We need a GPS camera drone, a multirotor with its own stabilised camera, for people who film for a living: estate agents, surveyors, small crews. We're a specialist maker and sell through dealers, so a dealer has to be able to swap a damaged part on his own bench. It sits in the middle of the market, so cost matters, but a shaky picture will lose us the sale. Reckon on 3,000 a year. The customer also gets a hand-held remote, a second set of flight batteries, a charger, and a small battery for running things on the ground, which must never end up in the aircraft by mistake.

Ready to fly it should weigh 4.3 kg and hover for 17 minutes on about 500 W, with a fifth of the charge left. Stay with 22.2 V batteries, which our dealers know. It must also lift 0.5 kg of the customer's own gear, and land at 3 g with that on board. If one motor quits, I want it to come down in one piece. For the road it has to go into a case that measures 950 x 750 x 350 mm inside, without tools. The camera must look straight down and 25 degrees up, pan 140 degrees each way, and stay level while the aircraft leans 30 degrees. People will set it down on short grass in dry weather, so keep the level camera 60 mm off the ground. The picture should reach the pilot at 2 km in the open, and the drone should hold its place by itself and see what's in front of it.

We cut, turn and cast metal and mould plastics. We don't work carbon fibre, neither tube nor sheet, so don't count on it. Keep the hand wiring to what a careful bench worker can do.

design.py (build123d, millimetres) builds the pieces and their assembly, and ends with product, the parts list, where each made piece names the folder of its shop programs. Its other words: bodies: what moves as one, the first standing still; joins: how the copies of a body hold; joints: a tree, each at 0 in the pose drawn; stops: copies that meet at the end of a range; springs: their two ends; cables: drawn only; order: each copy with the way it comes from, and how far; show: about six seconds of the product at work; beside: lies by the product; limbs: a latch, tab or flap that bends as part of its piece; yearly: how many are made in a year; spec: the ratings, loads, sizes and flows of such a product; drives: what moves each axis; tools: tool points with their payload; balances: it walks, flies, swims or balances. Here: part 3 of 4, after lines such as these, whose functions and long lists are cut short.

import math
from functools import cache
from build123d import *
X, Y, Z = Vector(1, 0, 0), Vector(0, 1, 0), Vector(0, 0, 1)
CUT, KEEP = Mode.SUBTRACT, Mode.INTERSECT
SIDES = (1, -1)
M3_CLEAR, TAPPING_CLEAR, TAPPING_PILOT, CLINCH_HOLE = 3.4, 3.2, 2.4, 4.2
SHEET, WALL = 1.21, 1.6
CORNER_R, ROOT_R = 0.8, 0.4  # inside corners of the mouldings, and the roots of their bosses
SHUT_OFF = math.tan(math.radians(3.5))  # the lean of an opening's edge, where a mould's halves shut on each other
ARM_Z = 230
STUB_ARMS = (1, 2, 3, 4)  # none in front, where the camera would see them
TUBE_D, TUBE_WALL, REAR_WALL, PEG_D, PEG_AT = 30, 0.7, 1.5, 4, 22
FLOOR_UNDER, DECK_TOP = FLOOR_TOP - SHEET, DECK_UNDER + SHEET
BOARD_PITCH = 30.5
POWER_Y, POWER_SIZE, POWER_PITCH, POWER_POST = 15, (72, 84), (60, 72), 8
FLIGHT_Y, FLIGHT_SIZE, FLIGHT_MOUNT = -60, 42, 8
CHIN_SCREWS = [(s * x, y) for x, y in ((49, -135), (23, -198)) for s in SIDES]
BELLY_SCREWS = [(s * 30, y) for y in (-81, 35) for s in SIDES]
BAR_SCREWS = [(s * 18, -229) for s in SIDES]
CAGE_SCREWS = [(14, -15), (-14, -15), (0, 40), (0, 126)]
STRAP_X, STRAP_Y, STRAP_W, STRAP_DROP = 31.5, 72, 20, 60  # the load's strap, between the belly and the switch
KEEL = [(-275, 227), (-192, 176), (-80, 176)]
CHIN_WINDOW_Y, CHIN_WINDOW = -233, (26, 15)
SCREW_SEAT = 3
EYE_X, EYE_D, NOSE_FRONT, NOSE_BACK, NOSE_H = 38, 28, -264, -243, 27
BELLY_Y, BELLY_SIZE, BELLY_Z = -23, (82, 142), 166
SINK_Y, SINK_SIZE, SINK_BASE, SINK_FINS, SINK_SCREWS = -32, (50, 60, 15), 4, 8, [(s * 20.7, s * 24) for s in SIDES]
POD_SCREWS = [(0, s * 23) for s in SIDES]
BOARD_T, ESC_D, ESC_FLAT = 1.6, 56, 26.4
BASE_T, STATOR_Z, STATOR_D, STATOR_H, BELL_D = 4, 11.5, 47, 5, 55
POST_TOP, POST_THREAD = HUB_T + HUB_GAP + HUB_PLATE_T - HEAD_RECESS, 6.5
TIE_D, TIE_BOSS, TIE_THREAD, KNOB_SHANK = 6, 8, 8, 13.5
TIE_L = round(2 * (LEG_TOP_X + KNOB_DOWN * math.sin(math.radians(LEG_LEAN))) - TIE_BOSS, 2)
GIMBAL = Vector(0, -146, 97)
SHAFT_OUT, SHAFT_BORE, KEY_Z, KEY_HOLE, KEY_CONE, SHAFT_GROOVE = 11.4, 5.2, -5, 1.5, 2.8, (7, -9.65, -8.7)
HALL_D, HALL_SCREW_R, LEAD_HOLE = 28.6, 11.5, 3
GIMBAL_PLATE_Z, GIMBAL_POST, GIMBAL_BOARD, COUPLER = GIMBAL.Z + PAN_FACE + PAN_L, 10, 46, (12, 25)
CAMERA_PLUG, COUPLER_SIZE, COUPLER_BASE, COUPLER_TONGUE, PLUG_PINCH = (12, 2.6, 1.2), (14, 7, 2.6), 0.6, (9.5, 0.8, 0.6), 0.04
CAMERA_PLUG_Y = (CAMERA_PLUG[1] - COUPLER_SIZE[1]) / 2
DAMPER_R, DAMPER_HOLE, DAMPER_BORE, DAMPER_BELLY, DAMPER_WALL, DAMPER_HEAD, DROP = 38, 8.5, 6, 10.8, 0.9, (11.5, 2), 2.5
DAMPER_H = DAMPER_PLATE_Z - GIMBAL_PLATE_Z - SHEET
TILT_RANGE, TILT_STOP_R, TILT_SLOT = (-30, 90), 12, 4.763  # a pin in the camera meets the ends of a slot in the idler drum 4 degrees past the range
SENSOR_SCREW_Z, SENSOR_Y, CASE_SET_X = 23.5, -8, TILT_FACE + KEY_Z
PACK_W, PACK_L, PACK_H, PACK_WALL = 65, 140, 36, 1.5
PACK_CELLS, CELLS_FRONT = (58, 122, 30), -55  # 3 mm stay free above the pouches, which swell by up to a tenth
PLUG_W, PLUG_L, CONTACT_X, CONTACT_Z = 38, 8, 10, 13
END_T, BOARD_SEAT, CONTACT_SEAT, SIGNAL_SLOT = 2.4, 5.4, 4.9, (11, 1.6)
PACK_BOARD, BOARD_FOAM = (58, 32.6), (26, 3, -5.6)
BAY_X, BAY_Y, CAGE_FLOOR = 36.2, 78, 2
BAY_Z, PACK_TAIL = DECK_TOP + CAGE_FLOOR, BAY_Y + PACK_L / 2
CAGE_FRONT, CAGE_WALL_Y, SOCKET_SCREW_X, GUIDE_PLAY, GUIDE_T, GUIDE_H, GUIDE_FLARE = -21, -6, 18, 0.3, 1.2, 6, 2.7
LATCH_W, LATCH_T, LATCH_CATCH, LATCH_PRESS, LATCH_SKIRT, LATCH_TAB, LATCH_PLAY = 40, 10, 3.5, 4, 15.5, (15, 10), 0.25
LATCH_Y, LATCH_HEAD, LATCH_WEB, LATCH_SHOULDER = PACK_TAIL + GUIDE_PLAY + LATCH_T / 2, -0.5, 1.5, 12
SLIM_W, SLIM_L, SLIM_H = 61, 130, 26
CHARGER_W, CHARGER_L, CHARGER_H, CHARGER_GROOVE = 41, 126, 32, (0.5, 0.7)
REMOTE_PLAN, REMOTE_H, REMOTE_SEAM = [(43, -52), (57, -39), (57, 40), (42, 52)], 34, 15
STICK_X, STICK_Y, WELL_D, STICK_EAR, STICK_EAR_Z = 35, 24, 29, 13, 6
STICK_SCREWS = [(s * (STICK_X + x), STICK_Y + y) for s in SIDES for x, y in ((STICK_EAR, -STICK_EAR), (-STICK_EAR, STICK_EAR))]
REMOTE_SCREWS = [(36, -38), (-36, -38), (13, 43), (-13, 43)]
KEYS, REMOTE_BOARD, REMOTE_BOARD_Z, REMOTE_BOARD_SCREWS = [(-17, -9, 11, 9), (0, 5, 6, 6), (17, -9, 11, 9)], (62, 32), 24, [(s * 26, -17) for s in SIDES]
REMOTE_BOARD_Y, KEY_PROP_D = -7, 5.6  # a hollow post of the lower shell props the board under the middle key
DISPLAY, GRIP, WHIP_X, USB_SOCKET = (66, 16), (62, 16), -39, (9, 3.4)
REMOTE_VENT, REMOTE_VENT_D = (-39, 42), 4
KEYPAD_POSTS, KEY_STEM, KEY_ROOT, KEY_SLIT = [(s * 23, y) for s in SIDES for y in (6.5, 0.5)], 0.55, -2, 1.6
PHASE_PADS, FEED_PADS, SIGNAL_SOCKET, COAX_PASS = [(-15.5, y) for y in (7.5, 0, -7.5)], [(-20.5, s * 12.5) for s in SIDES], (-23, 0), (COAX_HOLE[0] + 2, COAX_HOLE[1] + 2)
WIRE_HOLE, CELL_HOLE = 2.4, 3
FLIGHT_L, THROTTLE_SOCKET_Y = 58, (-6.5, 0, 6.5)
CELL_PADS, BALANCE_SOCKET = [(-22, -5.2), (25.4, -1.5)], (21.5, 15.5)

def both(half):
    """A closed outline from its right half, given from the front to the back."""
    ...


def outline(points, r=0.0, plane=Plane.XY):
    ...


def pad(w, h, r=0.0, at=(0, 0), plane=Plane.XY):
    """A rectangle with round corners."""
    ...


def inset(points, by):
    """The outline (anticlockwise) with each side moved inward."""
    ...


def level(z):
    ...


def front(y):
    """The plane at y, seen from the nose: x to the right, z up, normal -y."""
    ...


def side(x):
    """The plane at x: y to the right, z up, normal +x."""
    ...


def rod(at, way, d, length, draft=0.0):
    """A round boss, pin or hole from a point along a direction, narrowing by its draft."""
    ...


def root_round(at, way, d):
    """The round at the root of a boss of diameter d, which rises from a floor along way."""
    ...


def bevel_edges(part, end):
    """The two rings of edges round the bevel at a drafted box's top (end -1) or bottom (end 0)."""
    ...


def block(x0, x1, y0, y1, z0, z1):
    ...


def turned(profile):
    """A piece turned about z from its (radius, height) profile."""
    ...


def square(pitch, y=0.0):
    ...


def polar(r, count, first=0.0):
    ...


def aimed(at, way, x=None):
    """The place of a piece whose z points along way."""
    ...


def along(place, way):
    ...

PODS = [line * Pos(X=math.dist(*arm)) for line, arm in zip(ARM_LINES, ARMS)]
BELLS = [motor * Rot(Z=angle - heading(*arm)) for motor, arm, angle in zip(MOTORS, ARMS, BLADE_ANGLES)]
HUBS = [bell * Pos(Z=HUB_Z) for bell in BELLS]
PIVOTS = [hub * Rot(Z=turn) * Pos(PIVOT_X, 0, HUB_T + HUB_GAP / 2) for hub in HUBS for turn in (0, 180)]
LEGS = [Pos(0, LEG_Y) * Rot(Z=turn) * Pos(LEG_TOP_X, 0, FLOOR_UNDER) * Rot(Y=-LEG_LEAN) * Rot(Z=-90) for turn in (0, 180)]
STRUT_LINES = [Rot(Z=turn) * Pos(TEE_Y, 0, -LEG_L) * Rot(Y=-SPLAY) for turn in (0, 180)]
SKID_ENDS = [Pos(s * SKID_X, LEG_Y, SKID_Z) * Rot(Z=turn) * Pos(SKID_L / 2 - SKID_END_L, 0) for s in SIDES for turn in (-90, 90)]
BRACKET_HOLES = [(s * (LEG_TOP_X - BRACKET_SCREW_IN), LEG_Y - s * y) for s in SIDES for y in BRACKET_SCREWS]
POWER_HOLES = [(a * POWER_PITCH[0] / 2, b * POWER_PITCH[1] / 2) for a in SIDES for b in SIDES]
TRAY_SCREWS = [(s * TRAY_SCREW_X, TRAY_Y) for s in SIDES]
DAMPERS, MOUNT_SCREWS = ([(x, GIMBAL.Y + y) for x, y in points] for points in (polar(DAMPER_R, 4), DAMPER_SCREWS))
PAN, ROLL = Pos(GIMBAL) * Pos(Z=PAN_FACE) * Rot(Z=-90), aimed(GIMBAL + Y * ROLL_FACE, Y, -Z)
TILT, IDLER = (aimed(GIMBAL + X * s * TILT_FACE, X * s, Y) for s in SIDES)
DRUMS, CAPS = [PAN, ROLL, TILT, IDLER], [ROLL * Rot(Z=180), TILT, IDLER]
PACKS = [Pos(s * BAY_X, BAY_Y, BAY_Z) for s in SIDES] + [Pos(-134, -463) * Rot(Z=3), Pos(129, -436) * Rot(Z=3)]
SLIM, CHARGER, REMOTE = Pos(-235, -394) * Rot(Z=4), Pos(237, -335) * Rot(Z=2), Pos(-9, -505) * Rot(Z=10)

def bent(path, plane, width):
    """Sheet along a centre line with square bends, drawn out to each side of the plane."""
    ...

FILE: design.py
# ---------------------------------------------------------------- remote

def remote_skin(way, wall=0.0):
    """The upper (way 1) or the lower (way -1) shell; with a wall, the room inside."""
    face = outline(inset(both(REMOTE_PLAN), wall), 9 - wall, level(REMOTE_SEAM))
    tall = (REMOTE_H - REMOTE_SEAM if way > 0 else REMOTE_SEAM) - wall
    with BuildPart() as skin:
        extrude(face if way > 0 else -face, tall, taper=1.5)
        chamfer(skin.faces().sort_by(Axis.Z)[-1 if way > 0 else 0].edges(), (5 if way > 0 else 5.5) - 0.6 * wall)
        if wall:
            fillet(bevel_edges(skin.part, -1 if way > 0 else 0), CORNER_R)
    return skin.part


def remote_notches(more=0.0):
    """Openings for the display and the two grips, half in each shell."""
    def gap(size, plane):
        w, h = size[0] / 2 + more, size[1] / 2 + more
        return Solid.extrude(outline(both([(w + 0.05, REMOTE_SEAM - h - 0.1), (w + h * SHUT_OFF, REMOTE_SEAM), (w + 0.05, REMOTE_SEAM + h + 0.1)]), plane=plane), plane.z_dir * 30)
    return [gap(DISPLAY, front(REMOTE_PLAN[0][1] + 3))] + [Rot(Z=turn) * gap(GRIP, front(3 - REMOTE_PLAN[1][0])) for turn in (90, -90)]


def stick_wells():
    return [rod((s * STICK_X, STICK_Y, REMOTE_H + 1), -Z, WELL_D, 4) for s in SIDES]


def remote_top_casting():
    with BuildPart() as shell:
        add(remote_skin(1))
        add([remote_skin(1, WALL), *remote_notches(), *stick_wells(), rod((*REMOTE_VENT, REMOTE_H + 1), -Z, REMOTE_VENT_D, 6, 1)], mode=CUT)
        for x, y, w, h in KEYS:
            extrude(pad(w + 0.5, h + 0.5, 1.5, (x, y), level(REMOTE_H)), -WALL, mode=CUT)
        for points, z, d, pilot in ((REMOTE_SCREWS, REMOTE_SEAM, 6, TAPPING_PILOT), (REMOTE_BOARD_SCREWS, REMOTE_BOARD_Z + BOARD_T, 4.6, 1.8), (STICK_SCREWS, REMOTE_H - WALL - STICK_EAR_Z, 4.6, 1.8)):
            add([rod((x, y, z), Z, d, REMOTE_H - 1 - z, -0.6) for x, y in points])
            add([root_round((x, y, REMOTE_H - WALL), -Z, d + (REMOTE_H - WALL - z) / 50) for x, y in points])
            add([rod((x, y, z), Z, pilot + 0.05, REMOTE_H - 1.6 - z, 0.5) for x, y in points], mode=CUT)
    return shell.part


def make_remote_top():
    with BuildPart() as shell:
        add(remote_top_casting())
        add(rod((WHIP_X, REMOTE_PLAN[3][1] - 3, REMOTE_SEAM + 8), Y, 6.4, 5), mode=CUT)
        add([rod((s * (DISPLAY[0] / 2 + 4), REMOTE_PLAN[0][1] - 1, REMOTE_SEAM + 6), Y, 2.4, 4) for s in SIDES], mode=CUT)
    return shell.part


def usb_notch(more=0.0):
    half = USB_SOCKET[0] / 2 + 0.05 + more
    return Solid.extrude(outline(both([(half, REMOTE_SEAM - USB_SOCKET[1] - more), (half + (USB_SOCKET[1] + 1) * SHUT_OFF, REMOTE_SEAM + 1)]), plane=front(REMOTE_PLAN[3][1] - 3)), Y * 30)


def remote_wells(more=0.0):
    return [rod((x, y, REMOTE_SEAM - SCREW_SEAT + more), -Z, 6 + 2 * more, 14, -0.6) for x, y in REMOTE_SCREWS]

def make_remote_bottom():
    with BuildPart() as shell:
        add(remote_skin(-1))
        add([remote_skin(-1, WALL), *remote_notches(), usb_notch()], mode=CUT)
        add([rod((x, y, REMOTE_SEAM), -Z, 8.6, REMOTE_SEAM - 1, -0.6) for x, y in REMOTE_SCREWS])
        add([root_round((x, y, WALL), Z, 8.85) for x, y in REMOTE_SCREWS] + [root_round((*KEYS[1][:2], WALL), Z, KEY_PROP_D + 0.45)])
        for s in SIDES:
            extrude(outline([(-19, 1), (3, 1), (2.8, 11), (-18.8, 11)], plane=side(s * 20 - 0.7)), 1.4)
        add(rod((*KEYS[1][:2], REMOTE_BOARD_Z), -Z, KEY_PROP_D, REMOTE_BOARD_Z - 1, -0.6))
        add(rod((*KEYS[1][:2], REMOTE_BOARD_Z), -Z, KEY_PROP_D - 1.6, REMOTE_BOARD_Z - WALL, 0.6), mode=CUT)
        add(remote_wells() + [rod((x, y, REMOTE_SEAM), -Z, TAPPING_CLEAR, 4) for x, y in REMOTE_SCREWS] + [rod((-33, -8, 12), X, 18.5, 66)], mode=CUT)
    return shell.part


def make_remote_grip():
    with BuildPart() as grip:
        extrude(pad(*GRIP, 1, plane=level(-1.4)), 6.4, taper=1)
        fillet(grip.faces().sort_by(Axis.Z)[-1].edges(), 0.85)
        extrude(pad(GRIP[0] + 6, GRIP[1] - 1, 1), -1.4)
        extrude(pad(GRIP[0] - 4, GRIP[1] - 4, 1, plane=level(-1.4)), 4.4, taper=1, mode=CUT)
    return grip.part


def make_remote_keypad():
    """Three keys on fingers of one mat, which lies against the inside of the top; a stem under each key ends 0.2 above its switch."""
    with BuildPart() as keypad:
        extrude(pad(50, 25, 2, (0, -2.5)), -1)
        for x, y, w, h in KEYS:
            for s in SIDES:
                extrude(pad(KEY_SLIT, 16, 0.6, (x + s * (w / 2 + 1 + KEY_SLIT / 2), KEY_ROOT + math.copysign(8, y))), -1, mode=CUT)
            extrude(pad(w, h, 1.3, (x, y)), WALL + 0.8)
            add(rod((x, y, -1), -Z, 3.5, KEY_STEM))
        add([rod((x, y, -1), -Z, 3, REMOTE_H - WALL - 1 - REMOTE_BOARD_Z - BOARD_T) for x, y in KEYPAD_POSTS])
    return keypad.part


# ---------------------------------------------------------------- circuit boards, bare

def board(face, holes, d=3.2, thickness=BOARD_T):
    with BuildPart() as laminate:
        extrude(face, thickness)
        add([rod((x, y, 0), Z, hole[0] if hole else d, thickness) for x, y, *hole in holes], mode=CUT)
    return laminate.part


def disc(d):
    return Face(Wire.make_circle(d / 2))


def make_speed_controller():
    return board((disc(ESC_D) & pad(2 * ESC_FLAT + 10, 60, 0, (-5, 0))).face(), POD_SCREWS + [COAX_PASS] + [(*at, WIRE_HOLE) for at in PHASE_PADS + FEED_PADS])


def make_power_board():
    return board(pad(*POWER_SIZE, 3), POWER_HOLES)


def make_flight_controller():
    return board(pad(FLIGHT_SIZE, FLIGHT_L, 2), square(BOARD_PITCH))


def make_gimbal_board():
    return board(pad(GIMBAL_BOARD, GIMBAL_BOARD, 3), square(BOARD_PITCH))


def make_hall_board():
    return board(disc(HALL_D), [(s * HALL_SCREW_R, 0, 2.2) for s in SIDES] + [(0, 0, 9.5), (0, HALL_SCREW_R, 2.4)], thickness=1)


def make_pack_board():
    return board(pad(*PACK_BOARD, 3, (0, PACK_H / 2 - CONTACT_Z)), [(s * CONTACT_X, 0) for s in SIDES] + [(*at, CELL_HOLE) for at in CELL_PADS], 3.7)


def make_remote_board():
    return board(pad(*REMOTE_BOARD, 2, (0, REMOTE_BOARD_Y)), REMOTE_BOARD_SCREWS, 2.4)


# ---------------------------------------------------------------- bought parts

def ring(bore, outside, low, high):
    return turned([(bore / 2, low), (outside / 2, low), (outside / 2, high), (bore / 2, high)])


def screw(head, d, length):
    """A button, cap or pan screw with its socket."""
    r = d / 2
    crown, socket = {"button": ([(0.95 * d, 0), (0.95 * d, 0.1 * d), (0.75 * d, 0.38 * d), (0.42 * d, 0.55 * d)], 0.66), "cap": ([(0.93 * d, 0), (0.93 * d, 0.9 * d), (0.85 * d, d)], 0.78),
                     "pan": ([(0.95 * d, 0), (0.95 * d, 0.45 * d), (0.62 * d, 0.8 * d)], 0.6)}[head]
    with BuildPart() as piece:
        add(turned([(0, -length), (0.76 * r, -length), (r, 0.24 * r - length), (r, 0)] + crown + [(0, crown[-1][1])]))
        extrude(outline(polar(socket * d * 0.577, 6), plane=level(crown[-1][1])), -0.35 * d, mode=CUT)
    return piece.part


def shoulder_screw(length, shoulder, head_d, head_h):
    """A thread of 3 under a shoulder of 4; z = 0 is the shoulder's seat."""
    top = shoulder + head_h
    with BuildPart() as piece:
        add(turned([(0, -length), (1.1, -length), (1.5, 0.4 - length), (1.5, 0), (2, 0), (2, shoulder), (head_d / 2, shoulder), (head_d / 2, top - 0.3), (head_d / 2 - 0.3, top), (0, top)]))
        extrude(outline(polar(1.15, 6), plane=level(top)), -1.8, mode=CUT)
    return piece.part


def tube_bush(wall):
    r = TUBE_D / 2 - wall - 0.03
    return turned([(12.5, -2), (15.3, -2), (15.3, 0), (r, 0), (r, 5), (12.5, 5)])


def make_load_strap():
    """z = 0 is the top of the bottom plate; the ends, drawn short, close round the load."""
    return bent(both([(STRAP_X, -STRAP_DROP), (STRAP_X, SHEET / 2)]), Plane.XZ, STRAP_W)


def make_clinch_nut():
    return turned([(1.5, -0.9), (2.1, -0.9), (2.1, 0), (3.15, 0), (3.15, 1.5), (1.5, 1.5)])


def shaft_clip(groove, outside, thick, mouth):
    with BuildPart() as clip:
        add(ring(groove, outside, 0, thick))
        add(block(0, outside, -mouth / 2, mouth / 2, 0, thick), mode=CUT)
    return clip.part


def make_set_screw():
    """z = 0 is where its cone would come to a point."""
    with BuildPart() as piece:
        add(turned([(0, 0.25), (0.25, 0.25), (1.5, 1.5), (1.5, 5.25), (0, 5.25)]))
        extrude(outline(polar(0.87, 6), plane=level(5.25)), -2, mode=CUT)
    return piece.part


def make_drop_pin():
    """z = 0 is the damper's waist; a plug under the head sits in the damper's upper neck."""
    top = DAMPER_H / 2 + SHEET + DAMPER_HEAD[1]
    end, plug = -top - DROP - 1.8, DAMPER_BORE / 2 + 0.03
    return turned([(0, end), (0.9, end), (1.25, end + 0.5), (1.25, top - 3.2), (plug, top - 3.2), (plug, top), (5.5, top), (5.5, top + 1), (0, top + 1)])


def make_power_switch():
    """z = 0 is the face of the plate."""
    with BuildPart() as switch:
        add([block(-9.5, 9.5, -6.35, 6.35, -11, 0), block(-10.5, 10.5, -7.5, 7.5, 0, 2), *(block(s * 3.5 - 0.4, s * 3.5 + 0.4, -2.4, 2.4, -17.1, -11) for s in SIDES)])
        extrude(outline([(-8.3, 2), (8.3, 2), (8.3, 5.1), (0, 3.1), (-8.3, 3.1)], plane=Plane.XZ), 5, both=True)
    return switch.part


def make_motor_stator():
    """Eighteen wound teeth round a back iron."""
    with BuildPart() as stator:
        add(ring(13.06, 26, 0, STATOR_H))
        for k in range(18):
            add([Rot(Z=20 * k) * block(12.6, 21.8, -2.1, 2.1, -2.5, STATOR_H + 2.5), Rot(Z=20 * k) * block(21.8, STATOR_D / 2 - 0.25, -3.3, 3.3, 0, STATOR_H)])
    return stator.part


def make_magnet_ring():
    """Twenty-four magnets in a steel flux ring."""
    with BuildPart() as rotor:
        add(ring(50.8, 52.94, 0, STATOR_H + 2))
        add([Rot(Z=15 * k) * block(STATOR_D / 2 + 0.4, 25.5, -2.6, 2.6, 1, STATOR_H + 1) for k in range(24)])
    return rotor.part


def gimbal_stator(outside, bore):
    with BuildPart() as stator:
        add(ring(outside - 4, outside - 0.06, 0, 8))
        add([Rot(Z=30 * k) * block(bore / 2, outside / 2 - 1.5, -bore / 9, bore / 9, 0.3, 7.7) for k in range(12)])
    return stator.part


def grommet(hole, wall, bore):
    lip = hole / 2 + 1.2
    return turned([(bore / 2, -1), (lip, -1), (lip, 0), (hole / 2, 0), (hole / 2, wall), (lip, wall), (lip, wall + 1), (bore / 2, wall + 1)])


def make_camera_module():
    """A lens on the board of a one-inch sensor; z = 0 is the board's front."""
    with BuildPart() as module:
        add(turned([(0, 0), (15, 0), (15, 22), (16.4, 22), (16.4, 39), (14.5, 39), (13, 37), (9.5, 37), (8.5, 35.5), (5.5, 35.5), (3, 37), (0, 37.5)]))
        extrude(pad(32, 52, 14), -BOARD_T)
        extrude(pad(30, 30, 2, plane=level(-BOARD_T)), -8)
        add([rod((0, s * SENSOR_SCREW_Z, 0), -Z, 2.2, 2) for s in SIDES], mode=CUT)
    return module.part


def coupler_tongue(less=0.0):
    length, width, height = COUPLER_TONGUE
    return Solid.extrude(pad(length - less, width - less), Z * height)


def make_camera_coupler():
    """The camera's plug is pushed down on the tongue in front; the vision module's lead plugs in behind."""
    length, width, height = COUPLER_SIZE
    with BuildPart() as coupler:
        extrude(pad(length, width), COUPLER_BASE)
        extrude(pad(length, width / 2, 0, (0, width / 4)), height)
        add(Pos(0, CAMERA_PLUG_Y, COUPLER_BASE) * coupler_tongue())
    return coupler.part


def make_camera_plug():
    """It pinches the coupler's tongue; its wires leave by the long edge toward -y."""
    length, width, height = CAMERA_PLUG
    with BuildPart() as shell:
        extrude(pad(length, width), height)
        add(coupler_tongue(PLUG_PINCH), mode=CUT)
    return shell.part


def make_stereo_camera():
    with BuildPart() as module:
        add([block(-6.5, 6.5, -6.5, 6.5, 0, 5), turned([(0, 5), (6, 5), (6, 18), (7, 18), (7, 22.6), (5.5, 22.6), (4.5, 21.6), (2.5, 21.6), (0, 22.4)])])
    return module.part


def make_status_lamp():
    with BuildPart() as lamp:
        add([block(-7, 7, -5, 5, 0, 1.6), rod((0, 0, 1.6), Z, 5, 18.6)])
    return lamp.part


def make_gnss_receiver():
    with BuildPart() as module:
        add([block(-14, 14, -14, 14, 0, 4), block(-12.5, 12.5, -12.5, 12.5, 4, 8), rod((0, 1.5, 8), Z, 2.5, 0.6)])
    return module.part


def make_vision_module():
    """Computer and radio on one board, with a thermal pad below."""
    with BuildPart() as module:
        add([block(-24, 24, -28, 28, 0, BOARD_T), block(-14.5, 14.5, -17.5, 17.5, -WALL, 0), block(-15, 15, -20, 4, BOARD_T, 5), block(-12, 12, 8, 22, BOARD_T, 4)])
        add([rod((x, y, 0), Z, 3.2, 2) for x, y in SINK_SCREWS], mode=CUT)
    return module.part


def make_flow_sensor():
    with BuildPart() as module:
        add([block(-14, 14, -10, 10, 0, 5), *(rod((s * 5.5, 0, 0), -Z, 8, WALL) for s in SIDES)])
    return module.part


def make_rubber_mount():
    with BuildPart() as mount:
        add([rod((0, 0, 0), Z, 6.5, FLIGHT_MOUNT), rod((0, 0, 0), -Z, 3, 4.5)])
        add(rod((0, 0, FLIGHT_MOUNT), -Z, 3, 4.5), mode=CUT)
    return mount.part


def make_pack_contact():
    """Its collar lies between the plug and the board."""
    return turned([(0, -7.6), (1.75, -7.6), (1.75, -BOARD_SEAT), (3.2, -BOARD_SEAT), (3.2, -END_T), (2.49, -END_T), (2.49, 5), (1.75, 5), (1.75, -3), (0, -3)])


def make_signal_socket():
    """It stands on the board, behind the plug's slot."""
    with BuildPart() as socket:
        add(block(-5.7, 5.7, -2.2, 2.2, -BOARD_SEAT, PLUG_L - 4.7))
        extrude(pad(SIGNAL_SLOT[0] - 0.8, SIGNAL_SLOT[1] - 0.3, plane=level(-1)), PLUG_L, mode=CUT)
    return socket.part


def make_bay_connector():
    """Its own z points at the pack; two pins and a shorter signal tongue stand out of the nose that enters the plug's recess."""
    reach = BAY_Y - PACK_L / 2 - PLUG_L - CAGE_WALL_Y
    with BuildPart() as connector:
        add([block(-21, 21, -6, 6, 0, reach), block(-14.5, 14.5, -6, 6, reach, reach + 2.5), block(-4.9, 4.9, -0.55, 0.55, reach, reach + 8.5), *(rod((s * CONTACT_X, 0, reach), Z, 3.5, 10) for s in SIDES)])
        add([rod((s * SOCKET_SCREW_X, 0, 0), Z, 2, 5) for s in SIDES], mode=CUT)
    return connector.part


def make_pack_cells():
    """A foam block on its end carries the board while the leads are soldered."""
    (width, length, height), (foam_w, foam_h, foam_y) = PACK_CELLS, BOARD_FOAM
    with BuildPart() as cells:
        extrude(pad(width, height, 4, (0, PACK_WALL + height / 2), front(CELLS_FRONT + length)), length)
        add([block(-40, 40, -60, CELLS_FRONT + 3, PACK_WALL + 5 * k - 0.2, PACK_WALL + 5 * k + 0.2) for k in range(1, 6)], mode=CUT)
        extrude(pad(foam_w, foam_h, 0, (0, CONTACT_Z + foam_y), front(CELLS_FRONT)), PACK_L / 2 + CELLS_FRONT - BOARD_SEAT - BOARD_T)
    return cells.part


def make_slim_cells():
    with BuildPart() as cells:
        add(block(-19, 19, -55, 62, PACK_WALL + 0.4, SLIM_H - 4))
    return cells.part


def make_charger_module():
    with BuildPart() as module:
        add([block(-14.5, 14.5, -58, CHARGER_L / 2 - WALL - 1.2, WALL, CHARGER_H - WALL - 0.1), block(-11.8, 11.8, 55, CHARGER_L / 2 - 0.2, CHARGER_H / 2 - 5.8, CHARGER_H / 2 + 5.8)])
        extrude(pad(9, 3.3, 1.5, (-5, CHARGER_H / 2), front(CHARGER_L / 2)), 7, mode=CUT)  # USB-C receptacle
        add(rod((6, CHARGER_L / 2, CHARGER_H / 2), -Y, 5.6, 9), mode=CUT)  # 5.5 mm barrel socket
    return module.part


def make_stick_base():
    """z = 0 is the inside of the remote's top."""
    with BuildPart() as base:
        add(turned([(0, -24), (13, -24), (13, -6), (15.5, -3), (15.5, 0), (14.4, 0), (14.4, WALL), (13.4, WALL), (11, -2), (0, -2)]))
        extrude(Rot(Z=-45) * pad(2 * math.hypot(STICK_EAR, STICK_EAR) + 6, 6, 2.9, plane=level(-STICK_EAR_Z)), -BOARD_T)
        add([Solid.make_sphere(9.05, Plane((0, 0, -8))), *(rod((s * STICK_EAR, -s * STICK_EAR, -STICK_EAR_Z), -Z, 2.5, 2) for s in SIDES)], mode=CUT)
    return base.part


def make_stick():
    with BuildPart() as stick:
        Sphere(9)
        add(turned([(0, 8), (2.4, 8), (2.4, 15), (3.4, 16), (3.4, 20.4), (2.8, 21), (0, 21)]))
    return stick.part


def make_display():
    """z = 0 is the inside of the remote's near wall."""
    with BuildPart() as display:
        add([block(-DISPLAY[0] / 2, DISPLAY[0] / 2, -DISPLAY[1] / 2, DISPLAY[1] / 2, -4, WALL), block(-DISPLAY[0] / 2 - 6.5, DISPLAY[0] / 2 + 6.5, 3, 9, -4, -0.25)])
        add([rod((s * (DISPLAY[0] / 2 + 4), 6, -4), Z, 2, 4) for s in SIDES], mode=CUT)
    return display.part


def make_usb_socket():
    """z = 0 is its mouth."""
    with BuildPart() as socket:
        add([block(-USB_SOCKET[0] / 2, USB_SOCKET[0] / 2, 0, USB_SOCKET[1] - 0.1, -9, 0), block(-7, 7, 0, USB_SOCKET[1] - 0.1, -4, -WALL - 0.1)])
        extrude(pad(8.34, 2.56, 1.25, (0, USB_SOCKET[1] / 2)), -6.2, mode=CUT)  # USB-C receptacle
    return socket.part


def make_whip():
    """A rod antenna with a knuckle, on a threaded bush; z = 0 is the outside of the remote's far wall."""
    way = Vector(0.18, 0.62, 0.76).normalized()
    with BuildPart() as whip:
        add([rod((0, 0, -4.5), Z, 6.35, 5), rod((0, 0, 0), Z, 10, 7), Solid.make_sphere(5.6, Plane((0, 0, 8))), rod((0, 0, 8), way, 9, 58, 1)])
        add(Solid.make_sphere(3.45, Plane(Vector(0, 0, 8) + way * 58)))
    return whip.part


# ---------------------------------------------------------------- the product

def copies(name, count, first=1):
    return [f"{name}-{n}" for n in range(first, first + count)]


def share(name, each, k):
    """The copies of a piece that belong to the k-th unit that uses it."""
    return copies(name, each, each * k + 1)


def put(names, way, travel=40):
    return {"put": [names] if isinstance(names, str) else names, "from": list(way), "travel": travel}


def first(name):
    return {"put": [name]}


def made(name, material, finish):
    return {name: {"folder": name.lower().replace(" ", "_"), "material": material, "finish": finish}}


def unit(what, grams, finish, material="plastic", threads=()):
    return {"bought": what, "grams": grams, "finish": finish, "material": material} | ({"threads": list(threads)} if threads else {})


def thread(d, start, end, male=False):
    return {"male": male, "d": d, "pitch": {2: 0.4, 3: 0.5}[d], "from": list(start), "to": list(end)}


LIGHT, DARK, BLACK, BLUE = "#cfd1d4 plastic", "#3c3d40 plastic", "#1e1f21 plastic", "#1f4fb8 plastic"
GREY_COAT, GREY_ANODISED, BLACK_ANODISED, RED_ANODISED = "#38393c paint", "#38393c anodised aluminium", "#18191a anodised aluminium", "#c4202a anodised aluminium"
ALLOY, HARD_ALLOY, SHEET_ALLOY, DIE_ALLOY, NYLON = "aluminium 6061-T6", "aluminium 7075-T6", "aluminium 5052-H32", "aluminium A380", "PA6-GF30"

MADE = [
    (["Bottom plate", "Top plate"], ALLOY, "#4a4b4f anodised aluminium"), (["Stereo bar", "GNSS tray", "Gimbal plate", "Damper plate"], SHEET_ALLOY, "aluminium"),
    (["Front tube", "Side tube", "Rear tube", "Strut", "Skid tube", "Leg tie"], ALLOY, GREY_ANODISED), (["Heat sink"], "aluminium 6063-T6", BLACK_ANODISED),
    (["Arm clamp", "Side clamp top", "Side clamp bottom", "Hub", "Hub plate"], DIE_ALLOY, GREY_COAT), (["Pan arm", "Yoke", "Camera case"], DIE_ALLOY, "#2c2d2f paint"),
    (["Motor base", "Motor bell"], ALLOY, BLACK_ANODISED), (["Pan drum", "Drum cap", "Roll cap"], ALLOY, "#2c2d2f anodised aluminium"), (["Bearing spacer", "Pan shield", "End shield", "Lens ring"], ALLOY, "aluminium"),
    (["Red ring"], ALLOY, RED_ANODISED), (["Thumb screw"], HARD_ALLOY, RED_ANODISED), (["Gimbal shaft", "Idler shaft", "Idler shield", "Pivot post"], "stainless steel 303", "stainless steel"),
    (["Motor shaft"], "stainless steel 420", "stainless steel"), (["Latch spring"], "spring steel", "steel"), (["Counterweight"], "mild steel S235", "#2c2d2f paint"),
    (["Canopy", "Chin", "Remote top", "Remote bottom"], "PC-ABS", LIGHT), (["Belly", "Remote grip"], "PC-ABS", BLACK), (["Side panel", "Quarter panel", "Tail panel"], "PC-ABS", "#5a5c60 plastic"),
    (["Nose panel", "Camera back", "Lens hood"], "PC-ABS", "#2a2b2e plastic"), (["Chin window"], "PC", BLACK), (["Light bar", "Lamp lens"], "PC", "#3d9bff plastic"),
    (["Pod", "Pod cap", "Left blade", "Right blade", "Skid tee", "Skid end", "Leg bracket", "Battery cage"], NYLON, DARK), (["Antenna stub"], "PC-ABS", DARK), (["Pack latch"], NYLON, BLUE),
    (["Pack shell"], "PC-ABS V0", LIGHT), (["Pack end"], "PC-ABS V0", "#2a2b2e plastic"), (["Pack plug", "Slim plug"], "PC-ABS V0", BLUE), (["Slim left", "Slim right", "Charger shell"], "PC-ABS V0", "#505154 plastic"),
    (["Damper"], "silicone", "black rubber"), (["Remote keypad"], "silicone", "#b9bbbe plastic"),
    (["Speed controller", "Power board", "Flight controller", "Gimbal board", "Hall board", "Pack board", "Remote board"], "FR4", "green plastic"),
]
# Every machine screw and set screw carries a locking patch
STANDARD = {
    "Clamp screw": "ISO7380 M3x30", "Motor screw": "ISO7380 M3x6", "Hub screw": "ISO7380 M3x18", "Pivot screw": "ISO7380 M3x5", "Blade washer": "NYLON M5", "Stop pin": "ISO2338 3x10", "Bracket screw": "ISO7380 M3x8",
    "Board screw": "ISO7380 M3x5", "Deck screw": "ISO7380 M3x6", "Shell screw": "ISO7380 M3x6", "Sink screw": "ISO7380 M3x8", "Cap screw": "TAPPING 2.9x13", "Stub screw": "TAPPING 2.9x9.5", "Pod pin": "TAPPING 2.9x6.5",
    "Nose screw": "TAPPING 2.9x9.5", "Hood screw": "TAPPING 2.9x9.5", "Remote screw": "TAPPING 2.9x9.5", "Remote board screw": "TAPPING 2.2x6.5", "Stick screw": "TAPPING 2.2x6.5",
    "Drum screw": "ISO4762 M2x5", "Hall screw": "ISO7045 M2x5", "Sensor screw": "ISO4762 M2x6", "Case screw": "ISO4762 M2x16", "Connector screw": "ISO4762 M2x6", "Display screw": "ISO7045 M2x5",
    "Mount screw": "ISO7380 M3x5", "Weight screw": "TAPPING 2.9x16", "Pan clip": "DIN6799 7", "Power switch": "SWITCH rocker",
    "Clinch nut": "CLINCH M3", "Power standoff": "STANDOFF M3x8", "Gimbal standoff": "STANDOFF M3x10", "Canopy insert": "INSERT M3x4",
    "Motor inner ring": "BEARING 684", "Motor outer ring": "BEARING 684", "Gimbal inner ring": "BEARING 688", "Gimbal outer ring": "BEARING 688", "Shaft clip": "DIN6799 3.2", "Foot": "FOOT 10x3", "Remote cell": "CELL 18650",
}
OUTRUNNER, TORQUER, PAN_TORQUER = "frameless brushless outrunner motor 47 x 5, 18 slots, 24 poles, 380 rpm/V, 24 V 16 A", "frameless gimbal motor 29 x 8, 12 V, 0.11 N m at 1 A", "frameless gimbal motor 42 x 8, 12 V, 0.24 N m at 1 A"
STICK_UNIT, SLEEVE = "two-axis Hall stick unit, spring centred, 3.3 V", "silicone cable sleeve 2.2 x 3"
UNITS = {
    "Motor stator": unit(OUTRUNNER, 42, "copper", "steel"), "Magnet ring": unit(OUTRUNNER, 17, "steel", "steel"),
    "Set screw": unit("cone-point set screw ISO 4027 M3 x 5, with a locking patch", 0.2, "blackened steel", "steel", [thread(3, (0, 0, 5.25), (0, 0, 1.5), True)]),
    "Blade spring": unit("crest-to-crest wave spring 5.3 x 7.5, 2 free, 12 N at 1", 0.06, "stainless steel", "stainless spring steel 301"),
    "Bearing spring": unit("wave spring for a 16 mm bearing seat, 13 x 15.8, 1.5 free, 15 N at 0.7", 0.1, "stainless steel", "stainless spring steel 301"),
    "Drop pin": unit("nylon anti-drop pin for gimbal dampers, 2.5 x 25, head 11", 0.4, BLACK), "Drop washer": unit("push-on lock washer 2.5 x 11", 0.4, "blackened steel", "steel"),
    "Tube bush": unit("rubber cable bush for a 28.6 mm bore, opening 25", 1.2, "black rubber", "rubber"), "Rear bush": unit("rubber cable bush for a 27 mm bore, opening 25", 0.9, "black rubber", "rubber"),
    "Load strap": unit("hook-and-loop strap with a buckle, 20 x 1.2 x 350, for 50 N", 9, BLACK),
    "Latch screw": unit("thread-forming shoulder screw for plastics, 3 x 9, shoulder 4 x 12", 2, "blackened steel", "steel", [thread(3, (0, 0, 0), (0, 0, -9), True) | {"pitch": -1.1}]),
    "Grommet": unit("rubber grommet for an 8 mm hole in a 2 mm wall, bore 5.5", 0.2, "black rubber", "rubber"), "Shield sleeve": unit(SLEEVE, 0.03, "black rubber", "silicone"),
    "Cap sleeve": unit(SLEEVE + ", short and slit", 0.01, "black rubber", "silicone"), "Roll sleeve": unit("silicone cable sleeve 5 x 6, short and slit", 0.03, "black rubber", "silicone"),
    "Floor grommet": unit("rubber grommet for a 7 mm hole in a 1.2 mm wall, bore 5", 0.15, "black rubber", "rubber"), "Idler sleeve": unit("silicone cable sleeve 7 x 9", 0.25, "black rubber", "silicone"),
    "Shaft shim": unit("shim 4 x 5.5 x 0.2", 0.02, "steel", "steel"),
    "Gimbal stator": unit(TORQUER, 16, "copper", "steel"), "Gimbal magnet": unit(TORQUER, 9, "steel", "steel"), "Pan stator": unit(PAN_TORQUER, 34, "copper", "steel"), "Pan magnet": unit(PAN_TORQUER, 18, "steel", "steel"),
    "Encoder magnet": unit("ring magnet 7 x 12 x 2, magnetised across", 1.1, "steel", "steel"), "Eye glass": unit("dark coated meniscus window 18 x 1", 0.6, "#14161a plastic", "glass"),
    "Camera module": unit("camera module, 1 inch 20 MP sensor, 65 degree lens and inertial sensor, with its micro-coaxial lead, 5 V 4 W", 62, BLACK), "Stereo camera": unit("global shutter camera module, 3.3 V 0.3 W", 4, BLACK),
    "Status lamp": unit("blue LED module with spacer and resistor, 5 V 0.1 W", 0.8, BLUE), "Range sensor": unit("time-of-flight range sensor module, 3.3 V 0.1 W", 1.5, BLACK),
    "Camera plug": unit("30-way micro-coaxial plug, 0.3 pitch, 12 x 2.6 x 1.2, supplied on the camera's lead", 0.1, "stainless steel"),
    "Camera coupler": unit("inline coupler for a 30-way micro-coaxial camera lead", 0.6, BLACK), "Compass": unit("three-axis compass module in a foam plug, with its lead, 3.3 V 0.01 W", 1.5, BLACK),
    "GNSS receiver": unit("GNSS receiver with 25 mm patch antenna, 5 V 0.2 W", 14, "#c9b79a plastic"), "Vision module": unit("vision computer with 256 GB for recordings, Wi-Fi and a 2.4 / 5.8 GHz radio, 12 V 6 W", 24, "green plastic"),
    "Flow sensor": unit("optical flow and height sensor module, 5 V 0.3 W", 4, BLACK), "Antenna": unit("dual-band strip antenna 13 x 60 with coaxial lead", 1.5, BLACK),
    "Rubber mount": unit("vibration mount M3 x 8, male and female", 1, "black rubber", "steel", [thread(3, (0, 0, 0), (0, 0, -4.5), True), thread(3, (0, 0, FLIGHT_MOUNT), (0, 0, FLIGHT_MOUNT - 4.5))]),
    "Pack contact": unit("gold-plated bullet socket 3.5 mm with a collar and a knurled shank, 60 A, 100 A for 10 s", 1.4, "brass", "brass"),
    "Signal socket": unit("four-way card-edge socket, 2.54 pitch", 0.5, BLACK),
    "Bay connector": unit("blind-mate battery connector, two floating 3.5 mm pins and a four-way signal tongue, 60 A, 100 A for 10 s", 7, BLACK, threads=[thread(2, (s * SOCKET_SCREW_X, 0, 0), (s * SOCKET_SCREW_X, 0, 5)) for s in SIDES]),
    "Pack cells": unit("six lithium polymer pouch cells with a balance lead and a thermistor, 22.2 V 4 Ah, 15 C and 30 C for 10 s", 450, "aluminium"), "Slim cells": unit("lithium polymer battery with protection circuit and thermistor, 22.2 V 1.6 Ah", 190, "aluminium"),
    # The charger's two loose leads, from a USB-C supply and from its barrel socket to a pack (whose plug grounds the pack's wake contact), are left out
    "Charger module": unit("USB-C charger module, 20 V in, 25.2 V 3 A out", 95, BLACK), "Stick base": unit(STICK_UNIT, 14, BLACK), "Stick": unit(STICK_UNIT, 4, "#8b8d90 plastic"),
    "Display": unit("status display module 66 x 16 with cover glass, 3.3 V 0.1 W", 9, BLACK, threads=[thread(2, (s * (DISPLAY[0] / 2 + 4), 6, -0.25), (s * (DISPLAY[0] / 2 + 4), 6, -4)) for s in SIDES]),
    "USB socket": unit("USB-C panel socket with its two 5k1 resistors and leads, 5 V 1 A", 1, "stainless steel", "steel"), "Whip": unit("2.4 GHz rod antenna with a friction knuckle and a panel bush", 7, LIGHT),
}
PLANNED_THREADS = {
    "Thumb screw": [thread(3, (0, 0, TIE_THREAD - KNOB_SHANK), (0, 0, -KNOB_SHANK), True)],
    "Leg tie": [thread(3, (s * TIE_L / 2, 0, 0), (s * (TIE_L / 2 - TIE_THREAD), 0, 0)) for s in SIDES],
    "Pivot post": [thread(3, (0, 0, POST_TOP), (0, 0, POST_TOP - POST_THREAD))],
}

TUBES = ["Front tube-1", "Side tube-1", "Rear tube-1", "Rear tube-2", "Side tube-2", "Front tube-2"]
BUSHES = ["Tube bush-1", "Tube bush-2", "Rear bush-1", "Rear bush-2", "Tube bush-3", "Tube bush-4"]
CLAMPS = [share("Arm clamp", 2, 0), ["Side clamp top-1", "Side clamp bottom-1"], share("Arm clamp", 2, 1), share("Arm clamp", 2, 2), ["Side clamp top-2", "Side clamp bottom-2"], share("Arm clamp", 2, 3)]
BLADES = [f"{('Right', 'Left')[k % 2]} blade-{k // 2 * 2 + n}" for k in range(6) for n in (1, 2)]
HOUSINGS = ["Pan drum-1", "Pan arm-1", "Yoke-1", "Yoke-1"]
SHAFTS, CAP_COPIES = copies("Gimbal shaft", 3) + ["Idler shaft-1"], [[], ["Roll cap-1", "Roll sleeve-1"], ["Drum cap-1", "Cap sleeve-1"], ["Drum cap-2", "Cap sleeve-2"]]
BEARINGS = [[f"Gimbal outer ring-{n}", f"Gimbal inner ring-{n}"] for n in range(1, 8)]
SHIELDS, STATORS, MAGNETS = ["Pan shield-1", *copies("End shield", 2), "Idler shield-1"], ["Pan stator-1"] + copies("Gimbal stator", 2), ["Pan magnet-1"] + copies("Gimbal magnet", 2)
FLOOR_NUTS, DECK_NUTS = CHIN_SCREWS + BELLY_SCREWS + BRACKET_HOLES + MOUNT_SCREWS, CAGE_SCREWS + TRAY_SCREWS + square(BOARD_PITCH, FLIGHT_Y)
NUTS = copies("Clinch nut", len(FLOOR_NUTS + BAR_SCREWS + DECK_NUTS))
NUTS_ON_FLOOR, NUTS_UNDER_BAR, NUTS_UNDER_DECK = NUTS[:len(FLOOR_NUTS)], NUTS[len(FLOOR_NUTS):-len(DECK_NUTS)], NUTS[-len(DECK_NUTS):]
PANEL_COPIES = copies("Side panel", 2) + copies("Quarter panel", 2) + ["Tail panel-1"]
SLIM_COPIES = ["Slim left-1", "Slim right-1", "Slim plug-1", "Slim cells-1", *copies("Pack contact", 2, 9)]
CHARGER_COPIES = [*copies("Charger shell", 2), "Charger module-1"]
REMOTE_COPIES = [copy for name, count in (("Remote top", 1), ("Remote bottom", 1), ("Remote screw", 4), ("Remote grip", 2), ("Remote keypad", 1), ("Remote board", 1), ("Remote board screw", 2), ("Remote cell", 1),
                                          ("Stick base", 2), ("Stick", 2), ("Stick screw", 4), ("Display", 1), ("Display screw", 2), ("USB socket", 1), ("Whip", 1)) for copy in copies(name, count)]
NOSE = aimed((0, NOSE_FRONT, ARM_Z), -Y, X)
KEEL_WAY = Vector(0, KEEL[1][0] - KEEL[0][0], KEEL[1][1] - KEEL[0][1]).normalized()
RANGE_SENSOR = aimed(Vector(0, *KEEL[0]) + KEEL_WAY * ((CHIN_WINDOW_Y - KEEL[0][0]) / KEEL_WAY.Y) + X.cross(KEEL_WAY) * (WALL + 1.2), X.cross(KEEL_WAY), X)
KEYPAD = REMOTE * Pos(Z=REMOTE_H - WALL)
STICK_PIVOTS = [REMOTE * Pos(s * STICK_X, STICK_Y, REMOTE_H - WALL - 8) for s in SIDES]
PLUGS = [pack * aimed((0, -PACK_L / 2, CONTACT_Z), -Y, X) for pack in PACKS] + [SLIM * aimed((0, -SLIM_L / 2, CONTACT_Z), -Y, X)]
PACK_BOARDS = [place * Pos(Z=-BOARD_SEAT) * Rot(Y=180) for place in PLUGS[:4]]
FLIGHT_Z, VISION_Z = DECK_TOP + FLIGHT_MOUNT, BELLY_Z + WALL
LATCH = Pos(0, LATCH_Y, BAY_Z)
COMPASS_STRUT = LEGS[0] * STRUT_LINES[1]
CAMERA_PLUG_AT = Vector(COUPLER[0], GIMBAL.Y + COUPLER[1] + CAMERA_PLUG_Y, GIMBAL_PLATE_Z + SHEET + COUPLER_BASE)


def rotor_copies(k):
    return [f"{name}-{k + 1}" for name in ("Motor bell", "Motor shaft", "Magnet ring", "Shaft shim", "Shaft clip", "Hub", "Hub plate")] + [
        copy for name, each in (("Motor inner ring", 2), ("Hub screw", 2), ("Pivot post", 2), ("Pivot screw", 2), ("Blade washer", 2), ("Blade spring", 2)) for copy in share(name, each, k)]


def drum_bearings(k):
    """The outer and the inner ring of each: two in a motor's drum, one in the idler's."""
    return BEARINGS[2 * k:2 * k + 2]


def drum_fixed(k):
    motor = [STATORS[k], f"Bearing spring-{k + 1}", f"Shield sleeve-{k + 1}", f"Hall board-{k + 1}", *share("Hall screw", 2, k)] if k < 3 else ["Idler sleeve-1"]
    return [SHIELDS[k], *(outer for outer, _ in drum_bearings(k)), *CAP_COPIES[k], *motor]


def drum_turning(k):
    return [SHAFTS[k], f"Set screw-{k + 1}", *(inner for _, inner in drum_bearings(k)), *([MAGNETS[k], f"Encoder magnet-{k + 1}"] if k < 3 else [])]


def pack_copies(k):
    return share("Pack shell", 2, k) + share("Pack contact", 2, k) + [f"{name}-{k + 1}" for name in ("Pack end", "Pack plug", "Signal socket", "Pack board", "Pack cells")]


bodies = {
    "frame": ["Bottom plate-1"],
    **{f"rotor {k + 1}": rotor_copies(k) for k in range(6)},
    **{f"blade {j + 1}": [blade] for j, blade in enumerate(BLADES)},
    "pan arm": ["Pan arm-1", "Grommet-1", "Pan clip-1", *drum_turning(0), *drum_fixed(1)],
    "yoke": ["Yoke-1", *drum_turning(1), *drum_fixed(2), *drum_fixed(3)],
    "camera": ["Camera case-1", "Camera back-1", "Camera module-1", "Lens hood-1", "Lens ring-1", "Counterweight-1", "Stop pin-2", *copies("Weight screw", 2), *copies("Sensor screw", 2), *copies("Case screw", 4),
               *drum_turning(2), *drum_turning(3)],
    "latch": ["Pack latch-1"], "right pack": pack_copies(0), "left pack": pack_copies(1), "right stick": ["Stick-1"], "left stick": ["Stick-2"],
}

joints = [
    *({"name": f"rotor {k + 1}", "type": "hinge", "on": "frame", "moves": f"rotor {k + 1}", "at": bell.position, "axis": along(bell, Z)} for k, bell in enumerate(BELLS)),
    *({"name": f"fold {j + 1}", "type": "hinge", "on": f"rotor {j // 2 + 1}", "moves": f"blade {j + 1}", "at": pivot.position, "axis": along(pivot, Z), "range": [-90, 90],
       "holds_by": [f"Blade spring-{j + 1}", BLADES[j]]} for j, pivot in enumerate(PIVOTS)),
    {"name": "pan", "type": "hinge", "on": "frame", "moves": "pan arm", "at": PAN.position, "axis": Z, "range": [-160, 160]},
    {"name": "roll", "type": "hinge", "on": "pan arm", "moves": "yoke", "at": ROLL.position, "axis": Y, "range": [-35, 35]},
    {"name": "tilt", "type": "hinge", "on": "yoke", "moves": "camera", "at": TILT.position, "axis": X, "range": list(TILT_RANGE)},
    {"name": "latch", "type": "slide", "on": "frame", "moves": "latch", "at": LATCH.position, "axis": -Z, "range": [0, LATCH_PRESS]},
    *({"name": name, "type": "slide", "on": "frame", "moves": name, "at": place.position, "axis": Y, "range": [0, PACK_L + PLUG_L], "comes_out": True, "after": {"latch": LATCH_PRESS}}
      for name, place in zip(("right pack", "left pack"), PACKS)),
    # A stick tilts and leans in its unit's gimbal and springs back to the middle; it doesn't twist as a ball does
    *({"name": name, "type": "ball", "on": "frame", "moves": name, "at": place.position, "axis": Z, "range": [-25, 25], "holds_by": [f"Stick base-{k + 1}", f"Stick-{k + 1}"]}
      for k, (name, place) in enumerate(zip(("right stick", "left stick"), STICK_PIVOTS))),
]

drives = [
    *({"joint": f"rotor {k + 1}", "by": [f"Motor stator-{k + 1}", f"Magnet ring-{k + 1}"], "rated": 0.4, "peak": 0.6, "speed": 45000, "brake": False} for k in range(6)),
    *({"joint": name, "by": [STATORS[k], MAGNETS[k]], "rated": rated, "peak": peak, "speed": 90, "brake": False}
      for k, (name, rated, peak) in enumerate((("pan", 0.15, 0.24), ("roll", 0.08, 0.11), ("tilt", 0.08, 0.11)))),
]


def arm_joins(k):
    n = k + 1
    return [[f"Motor stator-{n}", f"Motor base-{n}", "glue"], [f"Magnet ring-{n}", f"Motor bell-{n}", "glue"], [f"Motor shaft-{n}", f"Motor bell-{n}", "press"], [f"Shaft clip-{n}", f"Motor shaft-{n}", "snap"],
            *([ring, f"Motor base-{n}", "press"] for ring in share("Motor outer ring", 2, k)), *([ring, f"Motor shaft-{n}", "press"] for ring in share("Motor inner ring", 2, k)),
            *([post, f"Hub-{n}", "press"] for post in share("Pivot post", 2, k)), [TUBES[k], f"Pod-{n}", "glue"], [BUSHES[k], TUBES[k], "glue"]]


def drum_joins(k):
    motor = [[f"Shield sleeve-{k + 1}", SHIELDS[k], "glue"], [STATORS[k], HOUSINGS[k], "glue"], [MAGNETS[k], SHAFTS[k], "glue"], [f"Encoder magnet-{k + 1}", SHAFTS[k], "glue"]] if k < 3 else []
    cap = [[CAP_COPIES[k][0], SHIELDS[k], "press"], [*CAP_COPIES[k], "glue"]] if k else []
    return [[drum_bearings(k)[0][0], HOUSINGS[k], "press" if motor else "glue"], [SHIELDS[k], HOUSINGS[k], "press"], *([inner, SHAFTS[k], "press"] for _, inner in drum_bearings(k)), *cap, *motor]


def pack_joins(k):
    (upper, lower), n = share("Pack shell", 2, k), k + 1
    return [[upper, lower, "weld"], [f"Pack end-{n}", lower, "glue"], [f"Pack end-{n}", upper, "glue"], [f"Pack plug-{n}", f"Pack end-{n}", "weld"],
            [f"Pack cells-{n}", lower, "glue"], [f"Pack board-{n}", f"Pack cells-{n}", "glue"], [f"Signal socket-{n}", f"Pack board-{n}", "solder"],
            *(join for contact in share("Pack contact", 2, k) for join in ([contact, f"Pack plug-{n}", "press"], [contact, f"Pack board-{n}", "solder"]))]


joins = [
    *(join for k in range(6) for join in arm_joins(k)), *(join for k in range(4) for join in drum_joins(k) + pack_joins(k)),
    *([f"Antenna-{n}", f"Antenna stub-{n}", "glue"] for n in range(1, 5)),
    *([nut, "Bottom plate-1", "press"] for nut in NUTS_ON_FLOOR + NUTS_UNDER_BAR + copies("Power standoff", 4)), *([nut, "Top plate-1", "press"] for nut in NUTS_UNDER_DECK),
    *([post, "Gimbal plate-1", "press"] for post in copies("Gimbal standoff", 4)), *([insert, "Canopy-1", "press"] for insert in copies("Canopy insert", 3)),
    *([damper, plate, "snap"] for damper in copies("Damper", 4) for plate in ("Damper plate-1", "Gimbal plate-1")),
    *(join for n in range(1, 5) for join in ([f"Drop pin-{n}", f"Damper-{n}", "press"], [f"Drop washer-{n}", f"Drop pin-{n}", "press"])),
    *([part, "Bottom plate-1", "snap"] for part in ["Power switch-1", *copies("Floor grommet", 2)]), ["Idler sleeve-1", "Idler shield-1", "glue"],
    ["Load strap-1", "Bottom plate-1", "glue"], ["Compass-1", "Strut-2", "glue"], ["Camera coupler-1", "Gimbal plate-1", "glue"], ["Camera plug-1", "Camera coupler-1", "press"], ["Pan clip-1", SHAFTS[0], "snap"], ["Stop pin-2", "Camera case-1", "press"],
    *(join for n in (1, 2) for join in ([f"Red ring-{n}", "Nose panel-1", "glue"], [f"Eye glass-{n}", f"Red ring-{n}", "glue"], [f"Stereo camera-{n}", "Stereo bar-1", "glue"], [f"GNSS receiver-{n}", "GNSS tray-1", "glue"],
                                        [f"Remote grip-{n}", "Remote top-1", "glue"], [f"Pack contact-{8 + n}", "Slim plug-1", "press"])),
    ["Light bar-1", "Nose panel-1", "glue"], ["Status lamp-1", "Stereo bar-1", "glue"], ["Chin window-1", "Chin-1", "glue"], ["Range sensor-1", "Chin window-1", "glue"], ["Flow sensor-1", "Belly-1", "glue"],
    ["Stop pin-1", "Pan drum-1", "press"], ["Grommet-1", "Pan arm-1", "snap"], ["Lens hood-1", "Camera case-1", "glue"], ["Lens ring-1", "Lens hood-1", "glue"],
    *(join for k in range(4) for join in ([f"Strut-{k + 1}", f"Leg bracket-{k // 2 + 1}", "glue"], [f"Strut-{k + 1}", f"Skid tee-{k + 1}", "glue"], [f"Skid tee-{k + 1}", f"Skid tube-{k // 2 + 1}", "glue"],
                                          [f"Skid end-{k + 1}", f"Skid tube-{k // 2 + 1}", "glue"], [f"Foot-{k + 1}", f"Skid end-{k + 1}", "glue"])),
    ["Slim left-1", "Slim right-1", "weld"], ["Slim plug-1", "Slim left-1", "weld"], ["Slim cells-1", "Slim left-1", "glue"], ["Charger shell-1", "Charger shell-2", "weld"], ["Charger module-1", "Charger shell-2", "glue"],
    ["Whip-1", "Remote top-1", "glue"], ["Remote cell-1", "Remote bottom-1", "glue"], ["USB socket-1", "Remote bottom-1", "glue"],
]


def arm_steps(k):
    n, (out, sideways, up) = k + 1, (along(PODS[k], way) for way in (X, Y, Z))
    bearing = lambda i: [share("Motor outer ring", 2, k)[i], share("Motor inner ring", 2, k)[i]]
    bell = [first(f"Motor bell-{n}"), put(f"Motor shaft-{n}", -up), put(f"Magnet ring-{n}", -up)]
    # A sleeve through the empty bore backs the upper inner ring as the shaft goes in; the lower bearing follows, pushed on both its rings
    motor = [first(f"Motor base-{n}"), put(bearing(1), -up), put(f"Motor stator-{n}", up), {"group": f"bell {n}", "steps": bell}, put(f"@bell {n}", up), put(f"Bearing spacer-{n}", -up), put(bearing(0), -up),
             put(f"Shaft shim-{n}", -up), {"put": [f"Shaft clip-{n}"], "path": [list(along(BELLS[k], X) * -5.6), list(up * -10)]}]
    cap = [first(f"Pod cap-{n}")]
    if k in STUB_ARMS:
        i = STUB_ARMS.index(k)
        cap += [put(f"Antenna stub-{i + 1}", -up), put(f"Antenna-{i + 1}", sideways), put(share("Stub screw", 2, i), up)]
    arm = [first(f"Pod-{n}"), {"group": f"motor {n}", "steps": motor}, put(f"@motor {n}", up), put(share("Motor screw", 4, k), -up), put(TUBES[k], -out), put(f"Pod pin-{n}", -up), put(BUSHES[k], -out),
           put(f"Lamp lens-{n}", -up), put(f"Speed controller-{n}", -up), *([{"group": f"cap {n}", "steps": cap}, put(f"@cap {n}", -up)] if len(cap) > 1 else [put(f"Pod cap-{n}", -up)]), put(share("Cap screw", 2, k), -up)]
    return [{"group": f"arm {n}", "steps": arm}, put(CLAMPS[k][1], Z), put(f"@arm {n}", Z, 60), put(CLAMPS[k][0], Z), put(share("Clamp screw", 2, 6 + k), -Z)]


def propeller_steps(k):
    up = along(HUBS[k], Z)
    parts = (f"@hub {k + 1}", share("Blade washer", 2, k), BLADES[2 * k:2 * k + 2], share("Blade spring", 2, k), f"Hub plate-{k + 1}", share("Pivot screw", 2, k))
    hub = {"group": f"hub {k + 1}", "steps": [first(f"Hub-{k + 1}"), put(share("Pivot post", 2, k), -up)]}
    return [hub, *(put(part, up) for part in parts), put(share("Hub screw", 2, k), up)]


def drum_steps(k):
    way, (near, *far) = along(DRUMS[k], Z), drum_bearings(k)
    if not far:
        # With the camera in the yoke, its plug is led out through the case's bore and the empty drum; shaft, shield and sleeve go on over the lead, the shield under a slotted ram
        return [{"group": "idler", "steps": [first(SHAFTS[k]), put(near, -way)]}, put("@idler", way, 50), put("Stop pin-2", way, 50), put(SHIELDS[k], way, 50), put("Idler sleeve-1", way, 50)]
    # The front bearing is pressed onto its shaft on the bench; a sleeve on its outer ring then presses both into the drum
    spindle = {"group": f"spindle {k + 1}", "steps": [first(SHAFTS[k]), put(near, -way)]}
    parts = [f"@spindle {k + 1}", STATORS[k], MAGNETS[k], *far, f"Bearing spring-{k + 1}", SHIELDS[k], f"Shield sleeve-{k + 1}", f"Hall board-{k + 1}", share("Hall screw", 2, k), f"Encoder magnet-{k + 1}"]
    return [spindle, *(put(part, way, 50) for part in parts)]


def camera_plug_step():
    """While the shafts are still empty: from the roll shaft and the grommet, the plug goes lengthwise up the pan shaft, and is laid over onto its coupler."""
    pivot = Vector(GIMBAL.X, CAMERA_PLUG_AT.Y, CAMERA_PLUG_AT.Z + CAMERA_PLUG[2] / 2)
    rise = pivot.Z + COUPLER[0] + CAMERA_PLUG[0] / 2 - (PAN.position.Z - SHAFT_OUT) + 2
    return {"put": ["Camera plug-1"], "turn": {"at": list(pivot), "axis": list(-Y), "angle": 90}, "path": [list(Y * (GIMBAL.Y - pivot.Y)), list(Z * -rise), list(X * 70)]}


def cap_steps(k):
    """Once the motors' leads are threaded and soldered: the cap's notch passes over them, and the slit sleeve follows."""
    return [put(CAP_COPIES[k][0], along(DRUMS[k], Z), 50), put(CAP_COPIES[k][1], along(CAPS[k - 1], X), 8)]


def leg_steps(k):
    def strut(i):
        n, line = 2 * k + i + 1, LEGS[k] * STRUT_LINES[i]
        return [put(part, -along(line, Z)) for part in (f"Strut-{n}", *["Compass-1"] * (n == 2), f"Skid tee-{n}")]
    ends = [step for n in (2 * k + 1, 2 * k + 2) for step in (put(f"Skid end-{n}", along(SKID_ENDS[n - 1], X)), put(f"Foot-{n}", -Z))]
    return strut(0) + strut(1) + [put(f"Skid tube-{k + 1}", -Y, 260)] + ends


def pack_steps(k):
    """The cells are soldered and plugged to the board on the bench; the end with its plug goes on last."""
    (upper, lower), n, out = share("Pack shell", 2, k), k + 1, along(PACKS[k], -Y)
    board = {"group": f"pack board {n}", "steps": [first(f"Pack board-{n}"), put(share("Pack contact", 2, k) + [f"Signal socket-{n}"], out)]}
    core = {"group": f"pack core {n}", "steps": [first(f"Pack cells-{n}"), board, put(f"@pack board {n}", out)]}
    head = {"group": f"pack head {n}", "steps": [first(f"Pack end-{n}"), put(f"Pack plug-{n}", out)]}
    return {"group": f"pack {n}", "steps": [first(lower), core, put(f"@pack core {n}", Z), put(upper, Z), head, put(f"@pack head {n}", out)]}


order = [
    first("Bottom plate-1"), put(NUTS_ON_FLOOR, Z), put(NUTS_UNDER_BAR + copies("Power standoff", 4) + ["Power switch-1", *copies("Floor grommet", 2)], -Z), put("Power board-1", Z), put(copies("Board screw", 4), Z), put("Load strap-1", Z, 70),
    *(step for k in range(6) for step in arm_steps(k)), put(PANEL_COPIES, Z),
    {"group": "nose panel", "steps": [first("Nose panel-1"), put("Light bar-1", Y), put(copies("Eye glass", 2), -Y), put(copies("Red ring", 2), -Y)]},
    {"group": "nose", "steps": [first("Stereo bar-1"), put(copies("Stereo camera", 2) + ["Status lamp-1"], -Y), put("@nose panel", -Y), put(copies("Nose screw", 2), Y)]},
    put("@nose", Z), put(copies("Deck screw", 2), Z),
    {"group": "deck", "steps": [first("Top plate-1"), put(NUTS_UNDER_DECK, -Z)]}, put("@deck", Z), put(copies("Clamp screw", 12), Z),
    put(copies("Leg bracket", 2), -Z), put(copies("Bracket screw", 8), -Z), put("Leg tie-1", -Z), put("Thumb screw-1", X), put("Thumb screw-2", -X),
    {"group": "cage", "steps": [first("Battery cage-1"), put(copies("Bay connector", 2), Y), put(copies("Connector screw", 4), -Y)]}, put("@cage", Z), put("GNSS tray-1", Z), put(copies("Deck screw", 6, 3), Z),
    put(copies("GNSS receiver", 2), Z), put(copies("Rubber mount", 4), Z), put("Flight controller-1", Z), put(copies("Board screw", 4, 5), Z),
    {"group": "canopy", "steps": [first("Canopy-1"), put(copies("Canopy insert", 3), -Z)]}, put("@canopy", Z, 90), put(copies("Deck screw", 3, 9), -Z, 60), put("Hood screw-1", Z),
    {"group": "belly", "steps": [first("Belly-1"), put("Heat sink-1", -Z), put(["Vision module-1", "Flow sensor-1"], Z, 50), put(copies("Sink screw", 2), Z, 50)]}, put("@belly", -Z, 60), put(copies("Shell screw", 4, 5), -Z, 50),
    # The gimbal is wired on the bench. Its supply, link and camera lead are drawn out of the belly's notch and plugged before it is screwed up
    {"group": "gimbal plate", "steps": [first("Gimbal plate-1"), put(copies("Gimbal standoff", 4), -Z), put("Camera coupler-1", Z)]},
    # The pan motor's lead is soldered to its Hall board before the gimbal plate goes on
    {"group": "pan head", "steps": [first("Pan drum-1"), put("Stop pin-1", -Z), *drum_steps(0), put("@gimbal plate", Z), put(copies("Drum screw", 4), Z),
                                    put(copies("Damper", 4), Z), put("Damper plate-1", Z), put(copies("Drop pin", 4), Z), put(copies("Drop washer", 4), -Z)]},
    {"group": "camera", "steps": [first("Camera case-1"), put("Camera module-1", Y, 60), put(copies("Sensor screw", 2), Y), put("Lens hood-1", -Y), put("Lens ring-1", -Y)]},
    {"group": "camera back", "steps": [first("Camera back-1"), put("Counterweight-1", Y), put(copies("Weight screw", 2), Y)]},
    {"group": "yoke", "steps": [first("Yoke-1"), put("@camera", -Y, 60), *drum_steps(2), *drum_steps(3), put(copies("Set screw", 2, 3), Y, 50), put("@camera back", Z, 70), put(copies("Case screw", 4), Y)]},
    {"group": "gimbal", "steps": [first("Pan arm-1"), put("Grommet-1", Y), *drum_steps(1), put("@yoke", -Y), put("Set screw-2", -Z), put("@pan head", Z), put("Set screw-1", -Y), put("Pan clip-1", X), camera_plug_step(),
                                  *cap_steps(1), *cap_steps(2), *cap_steps(3), put("Gimbal board-1", Z), put(copies("Board screw", 4, 9), Z)]},
    put("@gimbal", -Z), put(copies("Mount screw", 4), -Z),
    {"group": "chin", "steps": [first("Chin-1"), put("Chin window-1", Z), put("Range sensor-1", Z)]}, {"put": ["@chin"], "path": [[0, 0, -25], [0, -110, 0]]}, put(copies("Shell screw", 4), -Z, 50),
    *leg_steps(0), *leg_steps(1), *(step for k in range(6) for step in propeller_steps(k)),
    *(pack_steps(k) for k in range(4)), put("@pack 1", Y, 160), put("@pack 2", Y, 160), put("Latch spring-1", Z), put("Pack latch-1", Z), put("Latch screw-1", Z), put("@pack 3", Z), put("@pack 4", Z),
    {"group": "slim head", "steps": [first("Slim plug-1"), put(copies("Pack contact", 2, 9), along(SLIM, Y))]},
    {"group": "slim pack", "steps": [first("Slim left-1"), put("Slim cells-1", along(SLIM, X)), put("@slim head", along(SLIM, X)), put("Slim right-1", along(SLIM, X))]}, put("@slim pack", Z),
    {"group": "charger", "steps": [first("Charger shell-2"), put("Charger module-1", Z), put("Charger shell-1", Z)]}, put("@charger", Z),
    {"group": "remote base", "steps": [first("Remote bottom-1"), put(["Remote cell-1", "USB socket-1"], Z)]},
    {"group": "remote", "steps": [first("Remote top-1"), put("Whip-1", along(REMOTE, Y)), put(["Stick base-1", "Stick-1"], -Z), put(["Stick base-2", "Stick-2"], -Z), put(copies("Stick screw", 4), -Z),
                                  put("Remote keypad-1", -Z), put("Remote board-1", -Z), put(copies("Remote board screw", 2), -Z), put(["Display-1", *copies("Remote grip", 2)], -Z), put(copies("Display screw", 2), along(REMOTE, -Y)), put("@remote base", -Z), put(copies("Remote screw", 4), -Z)]},
    put("@remote", Z),
]

RED_LEAD, BLACK_LEAD, GREY_LEAD, RIBBON = "#b3261e plastic", "black rubber", "#77797c plastic", "#26231f plastic"
WORLD, BEND, PLUG_DEPTH = Pos(), 3.3, 13
